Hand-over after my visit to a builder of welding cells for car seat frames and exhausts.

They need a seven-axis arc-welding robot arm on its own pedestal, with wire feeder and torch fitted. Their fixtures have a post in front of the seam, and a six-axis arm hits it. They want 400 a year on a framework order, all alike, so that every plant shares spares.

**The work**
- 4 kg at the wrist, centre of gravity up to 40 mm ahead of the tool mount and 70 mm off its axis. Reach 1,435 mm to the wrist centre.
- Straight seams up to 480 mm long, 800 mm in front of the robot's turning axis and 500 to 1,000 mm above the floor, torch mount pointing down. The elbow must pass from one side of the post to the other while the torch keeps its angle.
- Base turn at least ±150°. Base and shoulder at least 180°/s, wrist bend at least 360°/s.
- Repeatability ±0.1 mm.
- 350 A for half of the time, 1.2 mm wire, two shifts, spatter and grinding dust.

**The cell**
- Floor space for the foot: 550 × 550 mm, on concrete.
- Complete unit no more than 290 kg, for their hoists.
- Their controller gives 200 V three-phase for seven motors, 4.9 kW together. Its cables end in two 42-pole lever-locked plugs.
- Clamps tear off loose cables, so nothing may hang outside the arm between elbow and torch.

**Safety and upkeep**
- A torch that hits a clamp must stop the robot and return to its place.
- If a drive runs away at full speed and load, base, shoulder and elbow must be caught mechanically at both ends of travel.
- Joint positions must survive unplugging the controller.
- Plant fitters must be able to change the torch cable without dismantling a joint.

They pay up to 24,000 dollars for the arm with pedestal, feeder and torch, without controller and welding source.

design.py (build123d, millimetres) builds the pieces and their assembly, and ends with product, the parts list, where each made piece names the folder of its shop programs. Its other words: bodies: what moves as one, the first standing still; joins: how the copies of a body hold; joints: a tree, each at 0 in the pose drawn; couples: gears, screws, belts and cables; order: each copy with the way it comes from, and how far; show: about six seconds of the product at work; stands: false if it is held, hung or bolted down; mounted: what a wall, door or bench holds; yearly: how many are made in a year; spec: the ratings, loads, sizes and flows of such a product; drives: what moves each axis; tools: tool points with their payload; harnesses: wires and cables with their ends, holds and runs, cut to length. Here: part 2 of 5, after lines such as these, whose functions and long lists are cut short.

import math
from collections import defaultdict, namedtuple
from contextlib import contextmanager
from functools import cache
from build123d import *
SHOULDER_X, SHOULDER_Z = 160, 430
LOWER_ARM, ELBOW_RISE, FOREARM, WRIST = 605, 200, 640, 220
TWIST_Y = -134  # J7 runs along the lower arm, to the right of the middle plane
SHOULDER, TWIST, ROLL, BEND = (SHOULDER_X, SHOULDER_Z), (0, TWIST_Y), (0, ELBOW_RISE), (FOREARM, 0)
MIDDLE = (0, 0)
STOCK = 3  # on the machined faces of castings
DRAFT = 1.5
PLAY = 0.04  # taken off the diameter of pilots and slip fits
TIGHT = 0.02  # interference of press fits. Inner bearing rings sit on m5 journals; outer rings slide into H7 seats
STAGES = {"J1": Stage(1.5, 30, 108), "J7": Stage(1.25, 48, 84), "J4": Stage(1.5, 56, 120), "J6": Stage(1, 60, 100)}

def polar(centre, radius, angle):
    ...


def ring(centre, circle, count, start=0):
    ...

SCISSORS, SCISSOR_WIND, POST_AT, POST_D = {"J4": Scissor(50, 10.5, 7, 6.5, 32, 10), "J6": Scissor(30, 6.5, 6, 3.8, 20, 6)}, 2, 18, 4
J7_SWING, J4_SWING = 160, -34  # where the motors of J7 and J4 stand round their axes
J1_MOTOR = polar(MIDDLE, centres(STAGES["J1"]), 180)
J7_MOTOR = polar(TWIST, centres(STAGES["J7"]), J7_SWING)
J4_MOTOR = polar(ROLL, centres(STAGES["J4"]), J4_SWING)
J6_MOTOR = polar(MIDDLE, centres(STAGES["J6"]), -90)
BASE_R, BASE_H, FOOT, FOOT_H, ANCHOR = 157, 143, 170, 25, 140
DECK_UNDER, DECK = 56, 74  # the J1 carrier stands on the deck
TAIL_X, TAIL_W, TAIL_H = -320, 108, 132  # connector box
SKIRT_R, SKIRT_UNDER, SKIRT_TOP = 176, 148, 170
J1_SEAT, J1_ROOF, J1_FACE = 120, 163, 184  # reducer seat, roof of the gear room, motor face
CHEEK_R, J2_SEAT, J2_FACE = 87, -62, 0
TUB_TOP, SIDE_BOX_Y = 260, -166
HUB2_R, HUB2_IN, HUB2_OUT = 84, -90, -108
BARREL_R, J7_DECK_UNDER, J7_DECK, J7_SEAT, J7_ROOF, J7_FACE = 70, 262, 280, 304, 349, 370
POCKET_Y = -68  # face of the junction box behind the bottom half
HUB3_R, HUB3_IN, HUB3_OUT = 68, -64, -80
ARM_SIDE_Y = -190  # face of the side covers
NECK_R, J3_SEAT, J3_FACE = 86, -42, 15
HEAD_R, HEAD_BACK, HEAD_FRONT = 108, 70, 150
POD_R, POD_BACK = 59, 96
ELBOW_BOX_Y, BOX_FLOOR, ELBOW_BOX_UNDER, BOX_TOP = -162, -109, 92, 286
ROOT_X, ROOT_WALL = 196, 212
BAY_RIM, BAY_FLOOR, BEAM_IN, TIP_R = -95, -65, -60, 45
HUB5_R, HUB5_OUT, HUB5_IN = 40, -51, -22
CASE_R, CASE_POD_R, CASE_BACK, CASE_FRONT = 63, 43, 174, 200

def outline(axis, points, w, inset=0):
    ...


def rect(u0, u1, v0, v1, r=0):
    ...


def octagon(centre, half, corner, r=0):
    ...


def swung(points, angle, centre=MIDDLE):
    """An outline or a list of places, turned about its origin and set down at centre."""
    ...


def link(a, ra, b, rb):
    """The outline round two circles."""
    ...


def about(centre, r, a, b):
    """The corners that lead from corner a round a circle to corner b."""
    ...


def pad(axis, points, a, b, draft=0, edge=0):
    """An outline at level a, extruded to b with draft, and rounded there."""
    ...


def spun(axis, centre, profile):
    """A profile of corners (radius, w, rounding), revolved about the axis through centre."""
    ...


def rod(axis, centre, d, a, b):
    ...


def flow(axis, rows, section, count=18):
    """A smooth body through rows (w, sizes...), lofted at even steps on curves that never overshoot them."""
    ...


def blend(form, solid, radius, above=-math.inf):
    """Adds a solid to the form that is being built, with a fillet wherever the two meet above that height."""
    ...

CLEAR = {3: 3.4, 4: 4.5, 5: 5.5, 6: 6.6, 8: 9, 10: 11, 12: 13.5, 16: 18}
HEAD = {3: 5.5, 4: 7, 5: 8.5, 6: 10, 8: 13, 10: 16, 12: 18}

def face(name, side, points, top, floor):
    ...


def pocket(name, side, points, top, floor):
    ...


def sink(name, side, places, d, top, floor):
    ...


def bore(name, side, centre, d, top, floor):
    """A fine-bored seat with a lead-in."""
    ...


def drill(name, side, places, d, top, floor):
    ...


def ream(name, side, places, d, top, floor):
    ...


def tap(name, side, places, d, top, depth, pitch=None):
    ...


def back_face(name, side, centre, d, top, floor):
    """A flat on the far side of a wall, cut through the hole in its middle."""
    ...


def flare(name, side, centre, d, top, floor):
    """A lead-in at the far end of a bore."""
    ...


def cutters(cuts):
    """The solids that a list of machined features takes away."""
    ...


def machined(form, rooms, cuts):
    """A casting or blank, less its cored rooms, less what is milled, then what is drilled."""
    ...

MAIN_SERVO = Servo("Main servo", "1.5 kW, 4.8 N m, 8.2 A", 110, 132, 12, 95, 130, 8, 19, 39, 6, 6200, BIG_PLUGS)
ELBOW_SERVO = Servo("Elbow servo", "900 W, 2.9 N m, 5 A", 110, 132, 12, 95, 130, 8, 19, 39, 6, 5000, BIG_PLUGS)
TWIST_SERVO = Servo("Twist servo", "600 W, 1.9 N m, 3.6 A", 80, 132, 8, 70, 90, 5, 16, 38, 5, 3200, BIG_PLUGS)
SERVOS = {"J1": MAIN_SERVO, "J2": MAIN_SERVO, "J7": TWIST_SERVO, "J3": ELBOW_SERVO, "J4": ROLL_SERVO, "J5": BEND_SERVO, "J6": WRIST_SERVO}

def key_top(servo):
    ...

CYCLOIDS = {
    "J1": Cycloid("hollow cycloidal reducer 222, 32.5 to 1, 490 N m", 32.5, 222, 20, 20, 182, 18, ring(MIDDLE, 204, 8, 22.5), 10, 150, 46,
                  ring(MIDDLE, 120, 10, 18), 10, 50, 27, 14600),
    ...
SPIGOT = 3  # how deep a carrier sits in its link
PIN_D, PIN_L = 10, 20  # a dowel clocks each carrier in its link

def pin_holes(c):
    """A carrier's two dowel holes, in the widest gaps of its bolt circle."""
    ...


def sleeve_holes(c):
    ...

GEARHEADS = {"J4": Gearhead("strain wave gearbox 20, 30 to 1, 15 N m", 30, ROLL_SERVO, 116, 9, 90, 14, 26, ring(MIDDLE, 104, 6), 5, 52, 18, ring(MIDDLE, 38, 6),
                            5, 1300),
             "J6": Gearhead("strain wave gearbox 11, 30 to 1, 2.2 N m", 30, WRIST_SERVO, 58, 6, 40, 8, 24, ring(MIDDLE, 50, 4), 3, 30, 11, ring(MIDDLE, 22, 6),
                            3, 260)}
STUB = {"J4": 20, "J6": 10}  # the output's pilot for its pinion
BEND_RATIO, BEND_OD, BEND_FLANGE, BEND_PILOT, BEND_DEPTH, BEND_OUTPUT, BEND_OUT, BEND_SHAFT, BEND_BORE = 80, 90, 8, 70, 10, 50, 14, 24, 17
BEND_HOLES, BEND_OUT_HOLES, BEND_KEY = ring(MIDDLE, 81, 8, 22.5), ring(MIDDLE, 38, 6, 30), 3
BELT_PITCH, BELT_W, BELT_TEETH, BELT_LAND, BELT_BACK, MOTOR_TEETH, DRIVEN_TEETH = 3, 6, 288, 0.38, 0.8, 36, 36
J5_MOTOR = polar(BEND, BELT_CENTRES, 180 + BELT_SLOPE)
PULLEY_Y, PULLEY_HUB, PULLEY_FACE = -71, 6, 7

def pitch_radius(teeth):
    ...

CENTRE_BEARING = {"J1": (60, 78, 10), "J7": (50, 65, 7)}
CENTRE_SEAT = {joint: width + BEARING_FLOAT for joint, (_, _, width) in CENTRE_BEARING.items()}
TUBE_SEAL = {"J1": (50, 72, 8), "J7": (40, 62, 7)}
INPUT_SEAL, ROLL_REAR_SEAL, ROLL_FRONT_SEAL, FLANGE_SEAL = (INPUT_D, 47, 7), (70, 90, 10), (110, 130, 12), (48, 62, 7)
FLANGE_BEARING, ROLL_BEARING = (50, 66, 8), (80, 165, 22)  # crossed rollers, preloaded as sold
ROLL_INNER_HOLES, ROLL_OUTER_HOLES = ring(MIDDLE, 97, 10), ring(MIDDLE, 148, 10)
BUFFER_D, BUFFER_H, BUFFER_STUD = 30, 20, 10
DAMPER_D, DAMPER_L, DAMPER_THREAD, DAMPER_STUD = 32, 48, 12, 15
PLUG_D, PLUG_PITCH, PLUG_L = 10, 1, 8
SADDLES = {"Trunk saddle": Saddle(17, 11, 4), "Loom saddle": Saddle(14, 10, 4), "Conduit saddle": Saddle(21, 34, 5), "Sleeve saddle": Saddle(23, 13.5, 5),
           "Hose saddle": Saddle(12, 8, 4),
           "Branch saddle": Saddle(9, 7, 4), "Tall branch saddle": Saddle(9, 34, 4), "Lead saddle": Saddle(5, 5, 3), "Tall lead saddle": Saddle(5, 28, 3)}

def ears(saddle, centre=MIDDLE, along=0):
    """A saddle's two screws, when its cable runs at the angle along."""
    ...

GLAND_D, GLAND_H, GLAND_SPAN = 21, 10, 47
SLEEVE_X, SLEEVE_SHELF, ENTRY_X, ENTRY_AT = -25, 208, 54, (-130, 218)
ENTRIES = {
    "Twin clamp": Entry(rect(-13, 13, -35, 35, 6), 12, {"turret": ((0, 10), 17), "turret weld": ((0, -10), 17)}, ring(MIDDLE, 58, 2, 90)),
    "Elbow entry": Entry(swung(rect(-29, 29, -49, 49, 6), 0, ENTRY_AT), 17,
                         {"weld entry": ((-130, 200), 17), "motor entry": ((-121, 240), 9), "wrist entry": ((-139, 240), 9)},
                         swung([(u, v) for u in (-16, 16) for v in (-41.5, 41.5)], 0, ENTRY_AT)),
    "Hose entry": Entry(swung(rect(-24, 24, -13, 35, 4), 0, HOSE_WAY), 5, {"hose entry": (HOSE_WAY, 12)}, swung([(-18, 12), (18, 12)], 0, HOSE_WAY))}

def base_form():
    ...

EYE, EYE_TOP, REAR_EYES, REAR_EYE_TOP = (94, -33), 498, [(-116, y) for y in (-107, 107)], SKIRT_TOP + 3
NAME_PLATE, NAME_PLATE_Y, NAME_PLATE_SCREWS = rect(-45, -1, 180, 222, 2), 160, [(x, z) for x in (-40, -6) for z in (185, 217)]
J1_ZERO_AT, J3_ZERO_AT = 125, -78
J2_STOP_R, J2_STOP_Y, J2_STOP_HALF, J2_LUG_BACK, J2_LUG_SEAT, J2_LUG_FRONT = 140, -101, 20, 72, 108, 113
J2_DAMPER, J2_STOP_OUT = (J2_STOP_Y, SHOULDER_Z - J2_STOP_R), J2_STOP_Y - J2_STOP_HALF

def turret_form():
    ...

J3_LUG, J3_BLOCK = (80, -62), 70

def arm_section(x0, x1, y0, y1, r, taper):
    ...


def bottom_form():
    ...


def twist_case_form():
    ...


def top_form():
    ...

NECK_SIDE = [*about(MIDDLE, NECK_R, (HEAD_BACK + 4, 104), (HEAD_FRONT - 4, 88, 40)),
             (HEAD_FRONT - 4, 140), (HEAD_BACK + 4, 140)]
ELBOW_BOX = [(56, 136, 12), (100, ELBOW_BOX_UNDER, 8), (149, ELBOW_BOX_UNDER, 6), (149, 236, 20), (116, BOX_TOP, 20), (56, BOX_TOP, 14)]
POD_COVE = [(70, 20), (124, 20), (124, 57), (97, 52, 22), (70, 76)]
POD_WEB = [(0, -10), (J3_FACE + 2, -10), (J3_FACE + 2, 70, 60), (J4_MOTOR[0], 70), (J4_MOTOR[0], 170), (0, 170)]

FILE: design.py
@cache
def elbow_form():
    with BuildPart() as form:
        add(spun("X", ROLL, [(0, HEAD_BACK - STOCK), (HEAD_R - 4, HEAD_BACK - STOCK, 12), (HEAD_R, HEAD_FRONT + STOCK), (0, HEAD_FRONT + STOCK)]))
        add(spun("X", J4_MOTOR, [(0, POD_BACK - STOCK), (POD_R + 1, POD_BACK - STOCK), (POD_R, HEAD_FRONT - 1, 5), (0, HEAD_FRONT - 1)]))
        add(pad("X", swung(POD_COVE, J4_SWING, ROLL), POD_BACK + 2, HEAD_FRONT - 7))
        add(pad("Y", NECK_SIDE, J3_FACE + STOCK, J3_SEAT - STOCK, 0, 5))
        add(pad("X", POD_WEB, POD_BACK + 2, HEAD_FRONT - 6) & pad("Y", [(60, -40), (150, 100), (150, 200), (60, 200)], -10, 200))
        add(pad("Y", ELBOW_BOX, ELBOW_BOX_Y - STOCK, -50))  # cable box
        add(pad("X", swung(rect(-30, 30, -50, 50, 6), 0, ENTRY_AT), 60, ENTRY_X - STOCK))  # seat of its cable entry
        add(pad("Y", rect(88, 130, J3_BLOCK - STOCK, 130, 3), -30, -94, 0, 3))  # stop block of J3
        add(pad("Y", link(polar(MIDDLE, 60, -38), 24, J3_LUG, 17), J3_FACE - 1, -14, DRAFT, 4))  # lug on the front of the neck
        add(pad("Y", swung(rect(70, 104, -12, 12, 3), J3_ZERO_AT), -20, J3_SEAT + 1, DRAFT, 2))  # zero lug of J3
    return form.part


# Rows of the forearm: x, y to, z from and to, and mean corner radius at the open side
FOREARM_ROWS = [(ROOT_X - STOCK, 76, -72, 76, 66), (235, 78, -76, 83, 52), (300, 74, -74, 82, 46), (390, 60, -59, 72, 40), (470, 50, -48, 58, 36),
                (560, 50, -46, 50, 36), (FOREARM, 50, -44, 44, 34)]
THROAT_CUTS = {-120: [(252, 100), (274, 34, 60), (326, -30, 90), (430, BEAM_IN + STOCK, 300), (720, BEAM_IN + STOCK), (720, 100)],
               120: [(250, 100), (258, 34, 60), (280, -36, 60), (390, BEAM_IN + STOCK, 300), (720, BEAM_IN + STOCK),
                     (720, 100)]}  # the open side, below and above


@cache
def forearm_form():
    def section(y1, z0, z1, r):
        return [(BAY_RIM - STOCK, z0 + 2, 3), (y1, z0, r - 8), (y1, z1, r + 8), (BAY_RIM - STOCK, z1 - 2, 3)]
    with BuildPart() as form:
        add(flow("X", FOREARM_ROWS, section))
        loft([Face(outline("Z", points, z)) for z, points in THROAT_CUTS.items()], ruled=True, mode=Mode.SUBTRACT)
        add(spun("Y", BEND, [(0, BAY_RIM - STOCK - 1), (TIP_R, BAY_RIM - STOCK - 1), (TIP_R, BEAM_IN + STOCK + 1), (0, BEAM_IN + STOCK + 1)]))
    return form.part


CASE, CASE_LUG_Y = link(MIDDLE, CASE_R, J6_MOTOR, CASE_POD_R), CASE_R + 1


@cache
def wrist_form():
    with BuildPart() as form:
        add(pad("Y", about(MIDDLE, HUB5_R, (190, 31, 8), (190, -31, 8)), HUB5_IN + STOCK, HUB5_OUT - STOCK, DRAFT, 6))
        blend(form, pad("X", CASE, CASE_FRONT + STOCK, CASE_BACK - STOCK, DRAFT, 6), 5)
        add(pad("Y", rect(CASE_BACK + 1, CASE_FRONT - 1, -26, 26, 3), 52, CASE_LUG_Y + STOCK, DRAFT))  # lug on the left of the ring
    return form.part


# ---- The links: cored rooms and machined features
Casting = namedtuple("Casting", "form rooms cuts")
SHEET, PANEL = 3, 5  # plain covers, and those that are tapped M4 or M5


def motor_seat(servo, side, centre, level, turn=0):
    out = 1 if side[0] == "+" else -1
    return [bore("motor pilot", side, centre, servo.pilot, level, level - 4 * out),
            tap("motor screws", side, ring(centre, servo.circle, 4, 45 + turn), servo.screw, level, 2 * servo.screw)]


def greaser(side, centre, skin, end):
    """Spot face, thread and passage for a grease nipple."""
    out = 1 if side[0] == "+" else -1
    return [sink("grease nipple seat", side, [centre], 12, skin + 4 * out, skin), tap("grease nipple", side, [centre], 6, skin, 7.5),
            drill("grease passage", side, [centre], 5, skin, end)]


def outlet(side, centre, skin, end):
    """Spot face, thread and passage for a grease plug."""
    out = 1 if side[0] == "+" else -1
    passage = [drill("grease outlet", side, [centre], 8, skin, end)] if abs(skin - end) > PLUG_L + 5 else []
    return [sink("grease plug seat", side, [centre], 14, skin + 4 * out, skin), tap("grease plug", side, [centre], PLUG_D, skin, PLUG_L + 3, PLUG_PITCH),
            *passage]


def carrier_pin(joint, centre):
    return swung(pin_holes(CYCLOIDS[joint])[:1], 0, centre)


def zero_notch(side, centre, r, angle, level):
    notch = swung(rect(r - 4, r + 8, -ZERO_GAUGE / 2, ZERO_GAUGE / 2, 2), angle, centre)
    return pocket("zero notch", side, notch, level, level - (4 if side[0] == "+" else -4))


# Each gear room has a nipple, and an outlet whose plug is taken out while grease is pumped in
GREASE = {"J1": ("+Z", (-32, 34), J1_FACE, J1_ROOF - 2), "J2": ("+Z", (SHOULDER_X, -27), SHOULDER_Z + CHEEK_R - 1, SHOULDER_Z + 65),
          "J7": ("-X", (J7_MOTOR[1], 348), -130.5, -110), "J3": ("-Z", (0, -11), 2 - NECK_R, -49),
          "J4": ("+Z", (122, 0), ELBOW_RISE + HEAD_R - 3, ELBOW_RISE + 91), "J6": ("+Y", (191, 0), CASE_LUG_Y, 50)}
OUTLETS = {"J1": ("+Y", (0, 159), SKIRT_R - 2, 88), "J2": ("-X", (-27, 400), 68.5, 104), "J7": ("+Y", (0, 338), TWIST_Y + BARREL_R - 2, TWIST_Y + 55),
           "J3": ("-X", (-11, 0), 2 - NECK_R, -49), "J4": ("+X", polar(J4_MOTOR, SCISSORS["J4"].radius, 0), HEAD_FRONT - 3, 135),
           "J6": ("+Z", polar(J6_MOTOR, SCISSORS["J6"].radius, -90), 9, 0)}
# At an axis' zero a gauge pin passes through a reamed hole in each link (J1, J3), or a bridge gauge drops into a notch in each
ZERO_GAUGE, J1_ZERO, J3_ZERO, J2_ZERO_AT = 5, polar(MIDDLE, 149, J1_ZERO_AT), polar(MIDDLE, 95, J3_ZERO_AT), 30
ANCHOR_SEAT, ANCHORS = FOOT_H - 2, [(u, v) for u in (-ANCHOR, ANCHOR) for v in (-ANCHOR, ANCHOR)]
BRIDGE, BASE_TRUNK, BASE_WELD, BASE_BRANCH = 50, (-164, 38), (-164, 0), (-164, -38)
PLATE_SCREWS = [(y, z) for y in (12 - TAIL_W, TAIL_W - 12) for z in (18, 66, 114)]
LID, LID_SCREWS = rect(-308, -188, -64, 64, 6), [(x, y) for x in (-296, -200) for y in (-57, 57)]
EARTH_STUD, EARTH_SEAT = (-280, 20), 7.5
DRUM_SCREW, DRUM_SCREW_Y = (0, 88), -154  # it shuts a drain hole in the drum
J1_STOP, J1_DOG = (-166, 0), [(166, -9), (166, 9)]
# The J1 stop pin stands free in a well. In an overrun it bends at 22 kN, half of what shears the dog, and takes 525 J in 24 mm:
# the stretched arm at full speed
STOP_D, STOP_FIT, STOP_FOOT, STOP_WELL, STOP_TOP, STOP_SLEEVE = 20, 20.03, 64, 100, SKIRT_UNDER - 1.5, (16, 20, 14)
TUBE_FLANGE, CABLE_WAY = {"J1": 62, "J7": 58}, 52


def base_rooms():
    return [spun("Z", MIDDLE, [(0, -30), (146, -30), (145, DECK_UNDER - STOCK, 8), (22, DECK_UNDER - STOCK), (22, DECK + 2 * STOCK), (86, DECK + 2 * STOCK),
                               (88, 67, 5), (144, 67, 8), (144, 170), (0, 170)]),
            pad("X", rect(11 - TAIL_W, TAIL_W - 11, 8, 121, 8), TAIL_X + 12, -182), pad("X", rect(-66, 66, -30, BRIDGE - STOCK, 8), -186, -120),
            pad("X", rect(21 - TAIL_W, TAIL_W - 21, 22, 110, 8), TAIL_X - 30, TAIL_X + 20), pad("Z", rect(-294, -202, -50, 50, 8), 110, 170)]


BASE = Casting(base_form, base_rooms, [
    sink("deck", "+Z", [MIDDLE], 184, DECK + 2 * STOCK, DECK + SPIGOT),
    bore("carrier seat", "+Z", MIDDLE, CYCLOIDS["J1"].carrier, DECK + SPIGOT, DECK),
    bore("guard tube seat", "+Z", MIDDLE, TUBE_FLANGE["J1"], DECK, DECK - 3),
    sink("cable way", "+Z", [MIDDLE], CABLE_WAY, DECK - 3, DECK_UNDER - 4), ream("carrier dowel", "+Z", carrier_pin("J1", MIDDLE), PIN_D, DECK, DECK - 11),
    drill("carrier screws", "+Z", CYCLOIDS["J1"].carrier_holes, CLEAR[10], DECK, DECK_UNDER - 1),
    sink("anchor seats", "+Z", ANCHORS, 33, FOOT_H + 3, ANCHOR_SEAT), drill("anchor holes", "+Z", ANCHORS, CLEAR[16], ANCHOR_SEAT, -1),
    pocket("lid seat", "+Z", rect(TAIL_X - 14, -155, -TAIL_W - 8, TAIL_W + 8, 10), TAIL_H + STOCK, TAIL_H),
    tap("lid screws", "+Z", LID_SCREWS, 4, TAIL_H, 13),
    pocket("well of the stop pin", "+Z", swung(rect(-11, 11, -34, 34, 8), 0, J1_STOP), TAIL_H, STOP_WELL),
    ream("stop pin", "+Z", [J1_STOP], STOP_D, STOP_WELL, STOP_FOOT - 1), ream("zero hole", "+Z", [J1_ZERO], ZERO_GAUGE, BASE_H, BASE_H - 12),
    sink("earth seat", "+Z", [EARTH_STUD], 20, EARTH_SEAT + 2, EARTH_SEAT),
    face("mounting face", "-Z", rect(-FOOT - 4, FOOT + 4, -FOOT - 4, FOOT + 4), -STOCK, 0),
    sink("seats of the carrier screws", "-Z", CYCLOIDS["J1"].carrier_holes, 20, DECK_UNDER - STOCK, DECK_UNDER),
    pocket("saddle seats", "-Z", rect(-184, -140, -58, 58, 10), BRIDGE - STOCK, BRIDGE),
    tap("trunk saddles", "-Z", [p for c in (BASE_TRUNK, BASE_WELD) for p in ears(SADDLES["Trunk saddle"], c)], 4, BRIDGE, 9),
    tap("hose saddle", "-Z", ears(SADDLES["Hose saddle"], BASE_BRANCH), 4, BRIDGE, 9), tap("earth stud", "-Z", [EARTH_STUD], 5, 2, 8),
    face("connector face", "-X", rect(-TAIL_W - 5, TAIL_W + 5, -4, TAIL_H + 4), TAIL_X - 2 * STOCK, TAIL_X),
    tap("plate screws", "-X", PLATE_SCREWS, 5, TAIL_X, 14),
    sink("screw seat", "-Y", [DRUM_SCREW], 15, -BASE_R, DRUM_SCREW_Y), tap("drain hole", "-Y", [DRUM_SCREW], 8, DRUM_SCREW_Y, 13)])

HOOD = [(-174, -54, 14), (-154, -74, 14), (-70, -82, 60), (33, -82, 12), (33, 82, 12), (-70, 82, 60), (-154, 74, 14), (-174, 54, 14)]
HOOD_SCREWS = [(x, y) for x in (-58, 0) for y in (-90, 90)]
HOOD_SEAT = [(-190, -180, 10), (120, -180, 10), (120, J2_STOP_OUT - 3, 10), (J2_LUG_BACK - 2, J2_STOP_OUT - 3), (J2_LUG_BACK - 2, -98, 10), (35, -98),
             (35, 175, 10), (-190, 175, 10)]  # it goes round the lug of the J2 damper
DOG_SEAT, SADDLE_FLOOR, TURRET_LOOM = SKIRT_UNDER + 1.5, 200, (-40, -66)
FORK = rect(-12, 30, -37, 37, 6)  # a piece of the roof that carries the twin clamp, high up on the J1 axis
TURRET_GLAND, J2_LEAD_HOLE, LEAD_HOLE_D, ROOF = (52, -136), (-10, 128), 32, 10
TURRET_SIDE = [(-79, 160, 4), (70, 160, 4), (104, 205, 6), (104, 257, 6), (-79, 257, 6)]
TURRET_SIDE_SCREWS = [(-72, 168), (64, 168), (97, 210), (97, 250), (12, 251), (-72, 250)]
COVER_HALF, COVER_CORNER, COVER_EARS = 63, 18, 140


def turret_rooms():
    tub = pad("Z", [(-167, -51, 8), (-151, -67, 8), (-68, -74, 8), (-68, -130, 8), (34, -130, 8), (34, 107, 8), (1, 149, 8), (-47, 149, 8), (-68, 129, 8),
                    (-68, 74, 8), (-151, 67, 8), (-167, 51, 8)], J1_FACE + STOCK, 250)
    tub -= pad("Z", swung(rect(-19, 19, -8, 8, 4), 0, TURRET_LOOM), 180, SADDLE_FLOOR)
    mouth = pad("Z", [(-166, -51, 8), (-151, -66, 8), (-68, -73, 60), (25, -73, 8), (25, 73, 8), (-68, 73, 60), (-151, 66, 8), (-166, 51, 8)], 240, 290)
    return [tub, mouth - pad("Z", FORK, TUB_TOP - ROOF, TUB_TOP + STOCK),
            pad("Y", [(-72, 178, 6), (78, 178, 6), (98, 208, 6), (98, 250, 6), (-72, 250, 6)], SIDE_BOX_Y + 10, -115),
            pad("Y", [(-64, 180, 6), (68, 180, 6), (88, 210, 6), (88, 243, 6), (-64, 243, 6)], SIDE_BOX_Y - 30, SIDE_BOX_Y + 12),
            pad("Y", [(20, 190, 4), (120, 190, 8), (190, 335, 10), (66, 335, 10), (48, 246, 4), (20, 246, 4)], -34, 44),
            pad("Y", rect(20, 54, 188, 214, 5), -120, -30), rod("Z", MIDDLE, 176, 90, J1_ROOF - STOCK), rod("Z", MIDDLE, 48, 150, 195),
            spun("Y", SHOULDER, [(0, -95), (65, -95), (65, -30, 3), (19, -30), (19, 30), (0, 30)])]


TURRET = Casting(turret_form, turret_rooms, [
    sink("reducer seat", "-Z", [MIDDLE], 240, J1_SEAT - STOCK, J1_SEAT),
    bore("gear room", "-Z", MIDDLE, CYCLOIDS["J1"].pilot, J1_SEAT, J1_ROOF),
    bore("bearing seat", "-Z", MIDDLE, CENTRE_BEARING["J1"][1], J1_ROOF, J1_ROOF + CENTRE_SEAT["J1"]),
    bore("seal seat", "-Z", MIDDLE, TUBE_SEAL["J1"][1], J1_ROOF + CENTRE_SEAT["J1"], J1_ROOF + 19),
    sink("cable way", "-Z", [MIDDLE], 54, J1_ROOF + 19, J1_FACE + 4),
    tap("case screws", "-Z", CYCLOIDS["J1"].case_holes, 10, J1_SEAT, 18),
    sink("seat of the dog", "-Z", J1_DOG, 20, SKIRT_UNDER - 1, DOG_SEAT), tap("J1 dog", "-Z", J1_DOG, 10, DOG_SEAT, 14.5),
    ream("zero hole", "-Z", [J1_ZERO], ZERO_GAUGE, SKIRT_UNDER, SKIRT_TOP + 5),
    pocket("hood seat", "+Z", HOOD_SEAT, TUB_TOP + STOCK, TUB_TOP),
    pocket("J1 motor face", "+Z", swung(rect(-57, 57, -57, 57, 12), 0, J1_MOTOR), J1_FACE + STOCK, J1_FACE),
    *motor_seat(MAIN_SERVO, "+Z", J1_MOTOR, J1_FACE), sink("pinion room", "+Z", [J1_MOTOR], 54, J1_FACE - 4, 140.5),
    sink("room for the end screw", "+Z", [J1_MOTOR], 16, 140.5, 134),
    pocket("fork", "+Z", rect(-26, 12, -22, 22, 10), TUB_TOP, 248), tap("twin clamp", "+Z", ENTRIES["Twin clamp"].screws, 4, TUB_TOP, 12),
    tap("loom saddle", "+Z", ears(SADDLES["Loom saddle"], TURRET_LOOM, 90), 4, SADDLE_FLOOR, 9),
    tap("hood", "+Z", HOOD_SCREWS, 4, TUB_TOP, 12), tap("conduit flange", "+Z", ring(TURRET_GLAND, GLAND_SPAN, 2), 4, TUB_TOP, 12),
    sink("conduit way", "+Z", [TURRET_GLAND], 34, TUB_TOP, 248), sink("J2 lead way", "+Z", [J2_LEAD_HOLE], LEAD_HOLE_D, TUB_TOP, 248),
    sink("eye seat", "+Z", [EYE], 28, EYE_TOP + STOCK, EYE_TOP), tap("lifting eye", "+Z", [EYE], 10, EYE_TOP, 20),
    sink("rear eye seats", "+Z", REAR_EYES, 32, REAR_EYE_TOP + STOCK, REAR_EYE_TOP), tap("rear eyes", "+Z", REAR_EYES, 10, REAR_EYE_TOP, 29),
    *greaser(*GREASE["J1"]), *greaser(*GREASE["J2"]),
    sink("J2 reducer seat", "-Y", [SHOULDER], 184, J2_SEAT - STOCK, J2_SEAT), bore("J2 pilot", "-Y", SHOULDER, CYCLOIDS["J2"].pilot, J2_SEAT, J2_SEAT + 35),
    tap("J2 case screws", "-Y", swung(CYCLOIDS["J2"].case_holes, 0, SHOULDER), 8, J2_SEAT, 15), zero_notch("-Y", SHOULDER, CHEEK_R, J2_ZERO_AT, J2_SEAT),
    face("side cover seat", "-Y", rect(-86, 112, SKIRT_UNDER - 2, TUB_TOP + 4), SIDE_BOX_Y - STOCK, SIDE_BOX_Y),
    tap("side cover", "-Y", TURRET_SIDE_SCREWS, 4, SIDE_BOX_Y, 12), *outlet(*OUTLETS["J1"]),
    pocket("J2 motor face", "+Y", rect(SHOULDER_X - 98, SHOULDER_X + 98, SHOULDER_Z - 22, SHOULDER_Z + 98, 10), J2_FACE + STOCK, J2_FACE),
    pocket("room for the motor cover", "+Y", octagon(SHOULDER, COVER_HALF + 1, COVER_CORNER - 1, 10), 36, J2_FACE),
    *motor_seat(MAIN_SERVO, "+Y", SHOULDER, J2_FACE), bore("seal seat", "+Y", SHOULDER, INPUT_SEAL[1], J2_FACE - 4, J2_FACE - 11),
    tap("motor cover", "+Y", ring(SHOULDER, COVER_EARS, 2), 4, J2_FACE, 9),
    pocket("name plate seat", "+Y", rect(-56, 10, 176, 234, 10), NAME_PLATE_Y + 4, NAME_PLATE_Y),
    tap("name plate", "+Y", NAME_PLATE_SCREWS, 3, NAME_PLATE_Y, 6), *outlet(*OUTLETS["J2"]),
    pocket("damper seat", "+X", swung(rect(-30, J2_STOP_HALF, -26, 26, 10), 0, J2_DAMPER), J2_LUG_FRONT, J2_LUG_SEAT),
    tap("stop damper", "+X", [J2_DAMPER], DAMPER_THREAD, J2_LUG_SEAT, DAMPER_STUD + 3)])

ARM_SCREW, ARM_SCREW_X = (-147, 254), 59  # it fills a mounting hole in the front
JUNCTION_SCREWS = [(-116, 174), (-54, 144), (-54, 260), (-114, 258)]
BOTTOM_SIDE_SCREWS, TOP_SIDE_SCREWS = [(x, z) for x in (-32, 32) for z in (148, 220)], [(x, z) for x in (-18, 39) for z in (389, 445)]
# The trunk is clamped on a pad of each half's inner wall; a driver reaches the screws by the side window and the open mouth
BOTTOM_CLAMP, TOP_CLAMP, CLAMP_Y, CONDUIT = (0, 168), (10, 470), -104, SADDLES["Conduit saddle"]


def clamp_pad(centre):
    return pad("Y", swung(rect(-27, 27, -10, 10, 4), 0, centre), -90, CLAMP_Y, DRAFT)


def bottom_rooms():
    tunnel = [(30, -46, 46, -156, -110, 8, 0), (95, -45, 45, -172, -109, 8, 16), (140, -46, 46, -178, -101, 10, 4), (205, -47, 47, -178, -95, 12, 0),
              (J7_DECK_UNDER - STOCK, -52, 52, -186, -82, 40, 0)]
    return [flow("Z", tunnel, arm_section, 10) - clamp_pad(BOTTOM_CLAMP), rod("Z", TWIST, 46, 250, 310),
            pad("Y", rect(-33, 33, 157, 211, 8), ARM_SIDE_Y - 30, -160),
            pad("Y", [(-112, 184, 10), (-60, 156, 6), (-60, 252, 10), (-112, 252, 16)], -132, POCKET_Y + 30),
            pad("X", rect(-128, -100, 190, 240, 10), -70, -30),
            pad("Y", rect(-44, 44, 45, 100, 25), -200, -140)]


BOTTOM = Casting(bottom_form, bottom_rooms, [
    sink("hub face", "+Y", [MIDDLE], 180, HUB2_IN + STOCK, HUB2_IN), bore("carrier seat", "+Y", MIDDLE, CYCLOIDS["J2"].carrier, HUB2_IN, HUB2_IN - SPIGOT),
    drill("hub screws", "+Y", CYCLOIDS["J2"].carrier_holes, CLEAR[12], HUB2_IN - SPIGOT, HUB2_OUT - 4),
    ream("carrier dowel", "+Y", carrier_pin("J2", MIDDLE), PIN_D, HUB2_IN - SPIGOT, HUB2_OUT - 1), zero_notch("+Y", MIDDLE, HUB2_R, J2_ZERO_AT, HUB2_IN),
    pocket("junction cover seat", "+Y", rect(-134, -40, 116, 278, 10), POCKET_Y + STOCK, POCKET_Y),
    tap("junction cover", "+Y", JUNCTION_SCREWS, 4, POCKET_Y, 9),
    face("J7 face", "+Z", swung(rect(-72, 72, -72, 72), 0, TWIST), J7_DECK + STOCK, J7_DECK),
    bore("J7 carrier seat", "+Z", TWIST, CYCLOIDS["J7"].carrier, J7_DECK, J7_DECK - SPIGOT),
    bore("guard tube seat", "+Z", TWIST, TUBE_FLANGE["J7"], J7_DECK - SPIGOT, J7_DECK - 6),
    sink("cable way", "+Z", [TWIST], CABLE_WAY, J7_DECK - 6, J7_DECK_UNDER - STOCK - 1),
    back_face("seat of the J7 carrier screws", "+Z", TWIST, 90, J7_DECK_UNDER, J7_DECK_UNDER - STOCK - 1),
    ream("J7 carrier dowel", "+Z", carrier_pin("J7", TWIST), PIN_D, J7_DECK - SPIGOT, J7_DECK_UNDER - 1), zero_notch("+Z", TWIST, BARREL_R - 3, 90, J7_DECK),
    drill("J7 carrier screws", "+Z", swung(CYCLOIDS["J7"].carrier_holes, 0, TWIST), CLEAR[8], J7_DECK - SPIGOT, J7_DECK_UNDER - 1),
    sink("seat of the hub screws", "-Y", [MIDDLE], 123, HUB2_OUT - 5, HUB2_OUT),
    pocket("side cover seat", "-Y", rect(-48, 48, 132, 231, 10), ARM_SIDE_Y - STOCK, ARM_SIDE_Y), tap("side cover", "-Y", BOTTOM_SIDE_SCREWS, 4, ARM_SIDE_Y, 9),
    tap("trunk saddle", "-Y", ears(CONDUIT, BOTTOM_CLAMP, 90), 5, CLAMP_Y, 9),
    sink("screw seat", "+X", [ARM_SCREW], 10, ARM_SCREW_X + 5, ARM_SCREW_X), tap("mounting hole", "+X", [ARM_SCREW], 5, ARM_SCREW_X, 11)])

FOOT_SCREWS, FOOT_DOWELS, FOOT_TOP = [polar(TWIST, 44, a) for a in (-110, -55, 0, 55, 110)], [polar(TWIST, 46, a) for a in (-82, 82)], J7_FACE + 22
TWIST_COVER_HALF, TWIST_COVER_EARS = 47, 107


def twist_case_rooms():
    return [spun("Z", TWIST, [(0, 280), (53, 280), (53, J7_ROOF - STOCK, 3), (19, J7_ROOF - STOCK), (19, 395), (0, 395)]),
            pad("Z", swung(rect(40, 70, -14, 14), J7_SWING, TWIST), 330.5, J7_ROOF - STOCK), rod("Z", J7_MOTOR, 61, 330.5, 395)]

TWIST_CASE = Casting(twist_case_form, twist_case_rooms, [
    face("top face", "+Z", rect(-136, 74, -208, -42), J7_FACE + STOCK, J7_FACE), *motor_seat(TWIST_SERVO, "+Z", J7_MOTOR, J7_FACE),
    sink("pinion room", "+Z", [J7_MOTOR], 66, J7_FACE - 4, 327.5), sink("room for the end screw", "+Z", [J7_MOTOR], 24, 327.5, 321.5),
    tap("motor cover", "+Z", ring(J7_MOTOR, TWIST_COVER_EARS, 2, 90), 4, J7_FACE, 9),
    drill("arm screws", "+Z", FOOT_SCREWS, CLEAR[8], J7_FACE, J7_ROOF - 4), ream("dowels", "+Z", FOOT_DOWELS, 4, J7_FACE, J7_FACE - 7),
    sink("reducer seat", "-Z", [TWIST], 146, J7_SEAT - STOCK, J7_SEAT), bore("gear room", "-Z", TWIST, CYCLOIDS["J7"].pilot, J7_SEAT, J7_ROOF),
    bore("bearing seat", "-Z", TWIST, CENTRE_BEARING["J7"][1], J7_ROOF, J7_ROOF + CENTRE_SEAT["J7"]),
    bore("seal seat", "-Z", TWIST, TUBE_SEAL["J7"][1], J7_ROOF + CENTRE_SEAT["J7"], J7_ROOF + 15),
    sink("cable way", "-Z", [TWIST], 44, J7_ROOF + 15, J7_FACE + 1), sink("heads of the arm screws", "-Z", FOOT_SCREWS, 14, J7_ROOF, J7_ROOF + 9),
    tap("case screws", "-Z", swung(CYCLOIDS["J7"].case_holes, 0, TWIST), 6, J7_SEAT, 16), zero_notch("-Z", TWIST, BARREL_R - 1, 90, J7_SEAT),
    *greaser(*GREASE["J7"]), *outlet(*OUTLETS["J7"])])


def top_rooms():
    tunnel = [(FOOT_TOP, -21, 46, -177, -94, 14, 0), (440, -21, 44, -171, -96, 10, 0), (500, -21, 40, -170, -104, 10, 0), (570, -21, 30, -170, -116, 10, 0)]
    return [flow("Z", tunnel, arm_section, 8) - clamp_pad(TOP_CLAMP), rod("Z", TWIST, 38, 340, 398),
            pad("Y", rect(-20.5, 41, 397, 437, 6), ARM_SIDE_Y - 30, -160), pad("Y", rect(-19, 40, 455, 500, 6), -200, -150)]


TOP = Casting(top_form, top_rooms, [
    sink("hub face", "+Y", [(0, LOWER_ARM)], 146, HUB3_IN + STOCK, HUB3_IN),
    bore("carrier seat", "+Y", (0, LOWER_ARM), CYCLOIDS["J3"].carrier, HUB3_IN, HUB3_IN - SPIGOT),
    drill("hub screws", "+Y", swung(CYCLOIDS["J3"].carrier_holes, 0, (0, LOWER_ARM)), CLEAR[10], HUB3_IN - SPIGOT, HUB3_OUT - 4),
    ream("carrier dowel", "+Y", carrier_pin("J3", (0, LOWER_ARM)), PIN_D, HUB3_IN - SPIGOT, HUB3_OUT - 1),
    ream("zero hole", "+Y", swung([J3_ZERO], 0, (0, LOWER_ARM)), ZERO_GAUGE, -74, -88),
    sink("seat of the hub screws", "-Y", [(0, LOWER_ARM)], 90, HUB3_OUT - STOCK, HUB3_OUT),
    face("side cover seat", "-Y", rect(-32, 54, 364, 456), ARM_SIDE_Y - STOCK, ARM_SIDE_Y), tap("side cover", "-Y", TOP_SIDE_SCREWS, 4, ARM_SIDE_Y, 9),
    tap("trunk saddle", "-Y", ears(CONDUIT, TOP_CLAMP, 90), 5, CLAMP_Y, 9),
    face("foot", "-Z", rect(-32, 66, -196, -73), J7_FACE - STOCK, J7_FACE), tap("arm screws", "-Z", FOOT_SCREWS, 8, J7_FACE, 15),
    ream("dowels", "-Z", FOOT_DOWELS, 4.02, J7_FACE, J7_FACE + 7), sink("way of the liner", "-Z", [TWIST], 44, J7_FACE, FOOT_TOP + 3)])

CARRIER_SCREWS, HEAD_BORE, GEAR_FLOOR = ring(ROLL, 201, 8, J4_SWING + 22.5), 187, 110
BRACKET_SCREWS = [(y, 128) for y in (-21, -7, 7, 21)]
GLAND_SLANT, ELBOW_GLAND, GLAND_SEAT = 45, (-25, -130), 138  # the conduit leaves the cable box toward the J3 axis
WRIST_SADDLE, MOTOR_SADDLE, BOX_SADDLE = (-66, 206), (0, 268), (114, 162)
ELBOW_SIDE = [(59, 139, 12), (104, 94, 6), (145, 94, 6), (145, 235, 18), (116, 285, 18), (59, 285, 12)]
ELBOW_SIDE_SCREWS = [(66, 147), (109, 102), (138, 132), (138, 232), (109, 277), (67, 275)]
BAR_X, BAR_SCREWS, J3_PAD = 146, [(-146, 106), (-146, 117)], (106, -76)
SPARE_HOLE, SPARE_HOLE_D, BOX_WALL = (88, -130), 24, 9  # a blind grommet shuts it
USER_SCREWS = {106: [(x, 200) for x in (124, 136)], 95: [(x, 242) for x in (124, 136)]}  # they fill the mounting holes on the head's left side


def elbow_rooms():
    return [spun("X", ROLL, [(0, 40), (91, 40), (90, POD_BACK - STOCK, 2), (34, POD_BACK - STOCK), (34, GEAR_FLOOR + STOCK), (90.5, GEAR_FLOOR + STOCK, 3),
                             (90.5, 180), (0, 180)]),
            rod("X", J4_MOTOR, 84, 40, 133),
            *(pad("X", swung(rect(80, 100, -20, 20), J4_SWING, ROLL), a, b) for a, b in ((40, POD_BACK - STOCK), (GEAR_FLOOR + STOCK, 133))),
            pad("Y", [(65, 145, 12), (109, 101, 4), (136, 101, 4), (136, 234, 12), (110, 277, 12), (65, 277, 6)], ELBOW_BOX_Y + 10, BOX_FLOOR),
            pad("Y", [(73, 153, 12), (117, 109, 4), (130, 109, 6), (130, 230, 12), (104, 268, 12), (73, 268, 8)], ELBOW_BOX_Y - 30, ELBOW_BOX_Y + 12),
            pad("X", swung(rect(-18, 18, -32.5, 32.5, 5), 0, ENTRY_AT), 30, 70),
            spun("Y", MIDDLE, [(0, -75), (49, -75), (49, -14, 3), (19, -14), (19, 45), (0, 45)])]


ELBOW = Casting(elbow_form, elbow_rooms, [
    sink("front face", "+X", [ROLL], 222, HEAD_FRONT + STOCK, HEAD_FRONT), bore("gear room", "+X", ROLL, HEAD_BORE, HEAD_FRONT, GEAR_FLOOR),
    bore("seal seat", "+X", ROLL, ROLL_REAR_SEAL[1], GEAR_FLOOR, GEAR_FLOOR - 11), sink("shaft way", "+X", [ROLL], 74, GEAR_FLOOR - 11, POD_BACK - 4),
    tap("bearing carrier", "+X", CARRIER_SCREWS, 6, HEAD_FRONT, 14), *outlet(*OUTLETS["J4"]),
    pocket("stand-off seat", "+X", rect(-176, -132, 82, 128, 10), BAR_X + STOCK, BAR_X), tap("stand-off", "+X", BAR_SCREWS, 5, BAR_X, 16),
    sink("rear wall", "-X", [ROLL], 176, POD_BACK - STOCK, POD_BACK), sink("gearhead seat", "-X", [J4_MOTOR], 122, HEAD_BACK - STOCK, POD_BACK),
    bore("pinion room", "-X", J4_MOTOR, GEARHEADS["J4"].pilot, POD_BACK, 136),
    tap("gearhead screws", "-X", swung(GEARHEADS["J4"].holes, J4_SWING, J4_MOTOR), 5, POD_BACK, 8.5),
    tap("feeder bracket", "-X", BRACKET_SCREWS, 5, POD_BACK, 9.3),
    tap("saddles", "-X", [p for c in (WRIST_SADDLE, MOTOR_SADDLE) for p in ears(SADDLES["Tall branch saddle"], c)], 4, POD_BACK, 10.5),
    pocket("entry seat", "-X", swung(rect(-36, 36, -56, 56, 10), 0, ENTRY_AT), ENTRY_X - STOCK, ENTRY_X),
    tap("cable entry", "-X", ENTRIES["Elbow entry"].screws, 4, ENTRY_X, 13), *outlet(*OUTLETS["J3"]),
    pocket("J3 motor face", "+Y", [(-96, -96, 10), (88, -96, 10), (88, 40, 10), (48, 90, 10), (-96, 90, 10)], J3_FACE + STOCK, J3_FACE),
    *motor_seat(ELBOW_SERVO, "+Y", MIDDLE, J3_FACE), bore("seal seat", "+Y", MIDDLE, INPUT_SEAL[1], J3_FACE - 4, J3_FACE - 11),
    tap("motor cover", "+Y", ring(MIDDLE, COVER_EARS, 2, 90), 4, J3_FACE, 9),
    *(cut for y, places in USER_SCREWS.items() for cut in (sink("screw seats", "+Y", places, 10, y + 7, y), tap("mounting holes", "+Y", places, 5, y, 7.5))),
    sink("J3 reducer seat", "-Y", [MIDDLE], 140, J3_SEAT - STOCK, J3_SEAT), bore("J3 pilot", "-Y", MIDDLE, CYCLOIDS["J3"].pilot, J3_SEAT, J3_SEAT + 31),
    tap("J3 case screws", "-Y", CYCLOIDS["J3"].case_holes, 6, J3_SEAT, 13), ream("zero hole", "-Y", [J3_ZERO], ZERO_GAUGE, J3_SEAT + 1, -18),
    face("side cover seat", "-Y", rect(52, 153, 85, 290), ELBOW_BOX_Y - STOCK, ELBOW_BOX_Y), tap("side cover", "-Y", ELBOW_SIDE_SCREWS, 4, ELBOW_BOX_Y, 9),
    tap("box saddle", "-Y", ears(SADDLES["Tall branch saddle"], BOX_SADDLE, 90), 4, BOX_FLOOR, 10.5),
    pocket("buffer seat", "-Z", swung(rect(-30, 36, -30, 20, 10), 0, J3_PAD), J3_BLOCK - STOCK, J3_BLOCK),
    tap("stop buffer", "-Z", [J3_PAD], 8, J3_BLOCK, BUFFER_STUD + 2),
    *greaser(*GREASE["J3"]), *greaser(*GREASE["J4"]),
    sink("spare hole", "+Z", [SPARE_HOLE], SPARE_HOLE_D, BOX_TOP, BOX_TOP - BOX_WALL - 1)])
ELBOW_SLANTED = [pocket("conduit flange seat", "-Z", swung(rect(-30, 30, -46, 33, 10), 0, ELBOW_GLAND), GLAND_SEAT - STOCK, GLAND_SEAT),
                 sink("conduit way", "-Z", [ELBOW_GLAND], 34, GLAND_SEAT, GLAND_SEAT + 13),
                 tap("conduit flange", "-Z", ring(ELBOW_GLAND, GLAND_SPAN, 2, 90), 4, GLAND_SEAT, 9)]

SIDE = [(206, -71, 8), (310, -72, 200), *about(BEND, TIP_R - 1, (455, -45, 300), (470, 54, 300)), (320, 80, 300), (206, 76, 8)]
SIDE_SCREWS = [(212, -65), (305, -67), (390, -52), (555, -39.5), (679, 0), (555, 44.3), (390, 63), (305, 74), (212, 70)]
PLATE_Y, PLATE_SPAN, THROAT_WALL = -67, 58, -58
BEAM_SCREW = (430, -45)  # it fills a mounting hole in the open side
THROAT_SADDLE, BAY_SADDLE, LEAD_WAY, J5_PAD = (292, 30), (540, -10), (384, -26), (570, 0)  # the J6 leads stay inside the belt, so that it lifts off


def forearm_rooms():
    bay = Solid.extrude(Face(outline("Y", SIDE, BAY_FLOOR, 10)), (0, -60, 0))
    bay -= [rod("Y", BEND, 82, -70, -60), rod("Y", J5_PAD, 18, -70, -60), pad("Y", swung(rect(-50, 44, -40, 27, 4), 0, J5_MOTOR), PLATE_Y - STOCK, -60)]
    belt_way = pad("Y", link(BEND, pitch_radius(DRIVEN_TEETH) + 3.5, J5_MOTOR, pitch_radius(MOTOR_TEETH) + 3.5), PULLEY_Y, BAY_FLOOR - 60)
    throat = Solid.make_loft([outline("X", [(THROAT_WALL, z0, 5), (68, z0, 40), (68, z1, 58), (THROAT_WALL, z1, 24)], x)
                              for x, z0, z1 in ((ROOT_WALL + STOCK, -66, 72), (295, -66, 72), (450, -42, 60))], True)
    return [bay, belt_way, throat, rod("X", MIDDLE, 56, 165, 220), rod("Y", BEND, 62, -80, -30)]


FOREARM_BEAM = Casting(forearm_form, forearm_rooms, [
    face("cover seat", "-Y", rect(ROOT_X - 6, FOREARM + TIP_R + 3, -80, 87), BAY_RIM - STOCK - 1, BAY_RIM),
    tap("cover screws", "-Y", SIDE_SCREWS, 4, BAY_RIM, 9),
    pocket("motor plate seat", "-Y", swung(rect(-41, 41, -22.5, 22.5, 5), 0, J5_MOTOR), PLATE_Y - STOCK, PLATE_Y),
    pocket("motor window", "-Y", swung(rect(-23, 23, -21, 21, 5), 0, J5_MOTOR), PLATE_Y, -56),
    tap("motor plate", "-Y", ring(J5_MOTOR, PLATE_SPAN, 2), 4, PLATE_Y,
        11), pocket("lead slot", "-Y", swung(rect(-17, 17, -5, 5, 4), 0, LEAD_WAY), BAY_FLOOR, -54),
    tap("throat saddle", "-Y", ears(SADDLES["Branch saddle"], THROAT_SADDLE), 4, BAY_FLOOR, 10.5),
    tap("bay saddle", "-Y", ears(SADDLES["Tall lead saddle"], BAY_SADDLE), 3, BAY_FLOOR, 10.5),
    pocket("J5 seat", "+Y", rect(556, FOREARM + TIP_R + 3, -58, 62, 10), BEAM_IN + STOCK + 1, BEAM_IN), bore("J5 pilot", "+Y", BEND, BEND_PILOT, BEAM_IN, -71),
    tap("J5 unit", "+Y", swung(BEND_HOLES, 0, BEND), 3, BEAM_IN, 8), tap("stop pad", "+Y", [J5_PAD], 5, BEAM_IN, 12),
    zero_notch("+Y", BEND, TIP_R, 90, BEAM_IN), sink("screw seat", "+Y", [BEAM_SCREW], 8, THROAT_WALL + 4, THROAT_WALL - 0.5),
    tap("mounting hole", "+Y", [BEAM_SCREW], 4, THROAT_WALL - 0.5, 9.5),
    face("root face", "-X", rect(-100, 82, -80, 86), ROOT_X - STOCK, ROOT_X), bore("shaft pilot", "-X", MIDDLE, 70, ROOT_X, ROOT_X + 5),
    sink("cable way", "-X", [MIDDLE], 62, ROOT_X + 5, ROOT_WALL + STOCK + 1), zero_notch("-X", MIDDLE, 75, 90, ROOT_X),
    back_face("seat of the root screws", "-X", MIDDLE, 108, ROOT_WALL, ROOT_WALL + STOCK + 1),
    drill("root screws", "-X", ROLL_INNER_HOLES, CLEAR[5], ROOT_X, ROOT_WALL + 1)])

CROWN = -110


def forearm_cover_form():
    return pad("Y", SIDE, BAY_RIM - 1, CROWN, 14, 4) + pad("Y", SIDE, BAY_RIM - 1, BAY_RIM + 2, 3)


FOREARM_COVER = Casting(forearm_cover_form, lambda: [Solid.make_loft([outline("Y", SIDE, BAY_RIM + 3, 10), outline("Y", SIDE, CROWN + 4, 12)], True)], [
    face("joint face", "+Y", rect(200, FOREARM + TIP_R + 3, -76, 84), BAY_RIM + 2,
         BAY_RIM), drill("screw holes", "+Y", SIDE_SCREWS, CLEAR[4], BAY_RIM, BAY_RIM - 9),
    sink("screw scallops", "-Y", SIDE_SCREWS, 10, CROWN, BAY_RIM - 5)])

CASE_SCREWS = [polar(MIDDLE, 57.5, a) for a in (-20, 30, 90, 150, 200)] + [polar(J6_MOTOR, 37.5, a) for a in (225, 315)]
CASE_DOWELS, CASE_FLOOR, FLANGE_SEAL_X = [(-40, -66), (40, -66)], 184, 175
WRIST_FLOOR, WRIST_LEAD, LUG_SCREWS = -39, (90, 0), [(181, z) for z in (-17, 17)]
WRIST_LID_SCREWS, J6_COVER_SCREWS = [(-33, 0), (40, -26), (40, 26), (136, -24), (136, 24)], [(-44, -52), (44, -52)]


def wrist_rooms():
    return [rod("X", MIDDLE, 54, 150, 230), rod("X", MIDDLE, 100, CASE_FLOOR + STOCK, 230), rod("X", J6_MOTOR, 60, CASE_FLOOR + STOCK, 230),
            pad("X", rect(-9, 9, -60, -40), CASE_FLOOR + STOCK, 230),
            rod("Y", MIDDLE, 48, WRIST_FLOOR + STOCK, 0), pad("Y", rect(0, 160, -10, 10, 8), WRIST_FLOOR + STOCK, 0)]


WRIST_BODY = Casting(wrist_form, wrist_rooms, [
    pocket("lid seat", "+Y", rect(-52, 169, -52, 52, 10), HUB5_IN + STOCK, HUB5_IN), sink("hub room", "+Y", [MIDDLE], 54, HUB5_IN, WRIST_FLOOR),
    pocket("lead channel", "+Y", [(0, -13), (141, -13, 6), (141, -46, 10), (164, -46, 10), (164, 13, 10), (0, 13)], HUB5_IN, WRIST_FLOOR),
    tap("lid screws", "+Y", WRIST_LID_SCREWS, 3, HUB5_IN, 8), tap("lead saddle", "+Y", ears(SADDLES["Lead saddle"], WRIST_LEAD), 3, WRIST_FLOOR, 6),
    pocket("lug face", "+Y", rect(166, 208, -34, 34, 10), CASE_LUG_Y + STOCK, CASE_LUG_Y), tap("lug screws", "+Y", LUG_SCREWS, 4, CASE_LUG_Y, 9.5),
    *greaser(*GREASE["J6"])[1:],
    sink("hub face", "-Y", [MIDDLE], BEND_OD + 4, HUB5_OUT - STOCK, HUB5_OUT), bore("J5 output seat", "-Y", MIDDLE, BEND_OUTPUT, HUB5_OUT, BEAM_IN + BEND_OUT),
    ream("liner seat", "-Y", [MIDDLE], 16, BEAM_IN + BEND_OUT, WRIST_FLOOR + 1), zero_notch("-Y", MIDDLE, HUB5_R - 3, 90, HUB5_OUT),
    drill("hub screws", "-Y", BEND_OUT_HOLES, CLEAR[4], BEAM_IN + BEND_OUT, WRIST_FLOOR + 1),
    face("cover seat", "+X", rect(-66, 66, -126, 66), CASE_FRONT + STOCK, CASE_FRONT), sink("wheel room", "+X", [MIDDLE], 105, CASE_FRONT, CASE_FLOOR),
    sink("pinion room", "+X", [J6_MOTOR], 65, CASE_FRONT, CASE_FLOOR), bore("seal seat", "+X", MIDDLE, FLANGE_SEAL[1], CASE_FLOOR, FLANGE_SEAL_X),
    sink("shaft way", "+X", [MIDDLE], 58, FLANGE_SEAL_X, CASE_BACK - 4),
    bore("gearhead pilot", "+X", J6_MOTOR, GEARHEADS["J6"].pilot, CASE_FLOOR, CASE_BACK - 4),
    flare("lead-in for the O-ring", "+X", J6_MOTOR, GEARHEADS["J6"].pilot, CASE_BACK + 1.5, CASE_BACK - 1),
    tap("cover screws", "+X", CASE_SCREWS, 4, CASE_FRONT, 10),
    ream("dowels", "+X", CASE_DOWELS, 4, CASE_FRONT, CASE_FRONT - 7),
    pocket("gearhead seat", "-Z", rect(150, CASE_BACK, -76, 76, 10), -124, -44), tap("motor cover", "-X", J6_COVER_SCREWS, 3, CASE_BACK, 8),
    tap("gearhead screws", "-X", swung(GEARHEADS["J6"].holes, 0, J6_MOTOR), 3, CASE_BACK, 6.8)])


def make_base():
    return machined(BASE.form(), BASE.rooms(), BASE.cuts)


def make_turret():
    return machined(TURRET.form(), TURRET.rooms(), TURRET.cuts)


def make_lower_arm_bottom():
    return machined(BOTTOM.form(), BOTTOM.rooms(), BOTTOM.cuts)


def make_twist_gear_case():
    return machined(TWIST_CASE.form(), TWIST_CASE.rooms(), TWIST_CASE.cuts)


def make_lower_arm_top():
    return machined(TOP.form(), TOP.rooms(), TOP.cuts)


def make_elbow_housing():
    return machined(ELBOW.form(), ELBOW.rooms() + [Rot(0, GLAND_SLANT, 0) * cutter for cutter in cutters(ELBOW_SLANTED)], ELBOW.cuts)


def make_forearm():
    return machined(FOREARM_BEAM.form(), FOREARM_BEAM.rooms(), FOREARM_BEAM.cuts)


def make_forearm_cover():
    return machined(FOREARM_COVER.form(), FOREARM_COVER.rooms(), FOREARM_COVER.cuts)


def make_wrist_body():
    return machined(WRIST_BODY.form(), WRIST_BODY.rooms(), WRIST_BODY.cuts)


# ---- Turned pieces: outside and inside profiles (diameter, z) from z = 0 up, chamfer, radius of the bore's mouth at z = 0
Turned = namedtuple("Turned", "outside inside edge mouth", defaults=[0.5, 0])


def steps(*lengths, z=0):
    """A profile from steps (diameter, up to z)."""
    points = []
    for d, end in lengths:
        points, z = points + [(d, z), (d, end)], end
    return points


def contour(t):
    """The section of a turned piece (radius, z), with its square outer corners chamfered. Its last two points span the mouth."""
    inside = t.inside or [(0, t.outside[0][1]), (0, t.outside[-1][1])]
    loop, points = [complex(d / 2, z) for d, z in t.outside + inside[::-1]], []
    for before, here, after in zip(loop[-1:] + loop[:-1], loop, loop[1:] + loop[:1]):
        a, b = here - before, after - here
        c = t.mouth if t.mouth and here == loop[-1] else min(t.edge, 0.3 * abs(a), 0.3 * abs(b))
        points += [here - c * a / abs(a), here + c * b / abs(b)] if here.real and (b / abs(b) / (a / abs(a))).imag > 0.9 else [here]
    return [(p.real, p.imag) for p in points]


def turned(t, cuts=()):
    with BuildPart() as piece:
        with BuildSketch(Plane.XZ):
            if t.mouth:
                *points, lip = contour(t)
                with BuildLine():
                    Polyline(lip, *points)
                    TangentArc(points[-1], lip, tangent=(0, -1))
                make_face()
            else:
                Polygon(*contour(t), align=None)
        revolve(axis=Axis.Z)
        for cut in cuts:
            add(cutters([cut]), mode=Mode.SUBTRACT)
    return piece.part


def counterbored(name, places, screw, top, seat_level, bottom, side="+Z"):
    return [sink(name + " heads", side, places, HEAD[screw] + 1, top, seat_level), drill(name, side, places, CLEAR[screw], seat_level, bottom)]


# Gears: blank, module, teeth, where the teeth begin and end, holes, keyway (width, reach from the axis)
Gear = namedtuple("Gear", "blank module teeth band cuts keyway")
BACKLASH = 0.1  # off the teeth of each gear as it is hobbed; they grow in hardening
END_PLAY = 0.1  # of a scissor gear, between its pinion and the gearhead's flange
END_WASHER_D, J6_KEY, KEY_SEAT, WHEEL6_L = 25, (4, 26.9), rect(-2, 2, 19.5, 27.5, 2), 10.5


def gear(joint, which, band, hubs, inside, cuts=(), keyway=None):
    module, teeth = STAGES[joint].module, getattr(STAGES[joint], which)
    return Gear(Turned(steps(*sorted([(module * (teeth + 2), band[1]), *hubs], key=lambda s: s[1])), steps(*inside), 0.4), module, teeth, band, list(cuts),
                keyway)


def centre_gear(joint):
    c, (d, _, w) = CYCLOIDS[joint], CENTRE_BEARING[joint]
    return gear(joint, "wheel", (0, 12), [(d + 4, 16), (d + TIGHT, 15.5 + w)], [(c.tube + 16, 3), (c.tube + 3, 15.5 + w)],
                counterbored("sleeve screws", sleeve_holes(c), 5, 12, 6.5, -1))


def motor_pinion(joint, rim):
    s = SERVOS[joint]
    end = s.reach - 3.5
    return gear(joint, "pinion", (end - 14 + rim, end + rim), [(s.shaft + 15, end - 14 + rim)], [(s.shaft, end + rim)], keyway=(s.key, key_top(s) + 0.3))


def scissor_holes(joint, hand, side, top, floor):
    """The spring's post, and the hole for the pin that keeps the pair wound until it is in mesh; the pin comes out by the grease outlet."""
    r = SCISSORS[joint].radius
    return [drill("spring post", side, [polar(MIDDLE, r, hand * POST_AT)], POST_D, top, floor), drill("lock hole", side, [(r, 0)], 4, top, floor)]


def scissor_pinion(joint, seat_level):
    s, g = SCISSORS[joint], GEARHEADS[joint]
    top = s.thick + s.width
    return gear(joint, "pinion", (s.thick, top), [(s.hub - PLAY, s.thick)], [(STUB[joint], top)],
                counterbored("output screws", g.out_holes, g.out_screw, top, seat_level, -1) + scissor_holes(joint, 1, "+Z", top, s.thick - 1))


def scissor_web(joint):
    return round(SCISSORS[joint].thick - SCISSORS[joint].wire - 0.3, 1)


def scissor_gear(joint):
    s, web = SCISSORS[joint], scissor_web(joint)
    top = s.thick - END_PLAY
    return gear(joint, "pinion", (0, top), [], [(s.hub, web), (2 * s.radius + s.wire + 1, top)], scissor_holes(joint, -1, "-Z", 0, web + 1))


GEARS = {"J1 wheel": centre_gear("J1"), "J7 wheel": centre_gear("J7"), "J1 pinion": motor_pinion("J1", 0), "J7 pinion": motor_pinion("J7", 0),
         "J4 wheel": gear("J4", "wheel", (0, 12), [(112, 35)], [(72, 20), (80, 35)], counterbored("bearing screws", ROLL_INNER_HOLES, 5, 0, 19, 36, "-Z")
                          + [drill("lightening holes", "-Z", ring(MIDDLE, 140, 10, 18), 22, 0, 13)]),
         "J4 pinion": scissor_pinion("J4", 11), "J6 wheel": gear("J6", "wheel", (0, 8), [(57, WHEEL6_L)], [(FLANGE_BEARING[0], WHEEL6_L)], keyway=J6_KEY),
         "J6 pinion": scissor_pinion("J6", 7), **{f"{joint} scissor gear": scissor_gear(joint) for joint in SCISSORS}}


def tooth_outline(module, teeth, z):
    pitch_r = module * teeth / 2
    base_r, root_r, tip_r = pitch_r * math.cos(math.radians(20)), pitch_r - 1.25 * module, pitch_r + module + 0.05

    def half(r):
        involute = [math.tan(a) - a for a in (math.radians(20), math.acos(min(1, base_r / r)))]
        return math.degrees((math.pi * module / 2 - BACKLASH) / (2 * pitch_r) + involute[0] - involute[1])
    edges = []
    for k in range(teeth):
        up, down, following = ([Vector(*polar(MIDDLE, r, 360 * n / teeth + side * half(r)), z) for r in (root_r, pitch_r, tip_r)]
                               for n, side in ((k, -1), (k, 1), (k + 1, -1)))
        edges += [Edge.make_three_point_arc(*up), Edge.make_line(up[2], down[2]), Edge.make_three_point_arc(*down[::-1]), Edge.make_line(down[0], following[0])]
    return Wire(edges)


def make_gear(g):
    with BuildPart() as wheel:
        add(turned(g.blank, g.cuts))
        if g.keyway:
            add(pad("Z", rect(0, g.keyway[1], -g.keyway[0] / 2, g.keyway[0] / 2), -1, 50), mode=Mode.SUBTRACT)
        gaps = Face(Wire.make_circle(g.module * g.teeth, Plane.XY.offset(g.band[0])), [tooth_outline(g.module, g.teeth, g.band[0])])
        extrude(gaps, amount=g.band[1] - g.band[0], dir=(0, 0, 1), mode=Mode.SUBTRACT, clean=False)
    return wheel.part


def scissor_lash(joint):
    """The angle by which each half of a scissor pair turns to meet its flank of the wheel."""
    return math.degrees(2 * BACKLASH / (STAGES[joint].module * STAGES[joint].pinion))
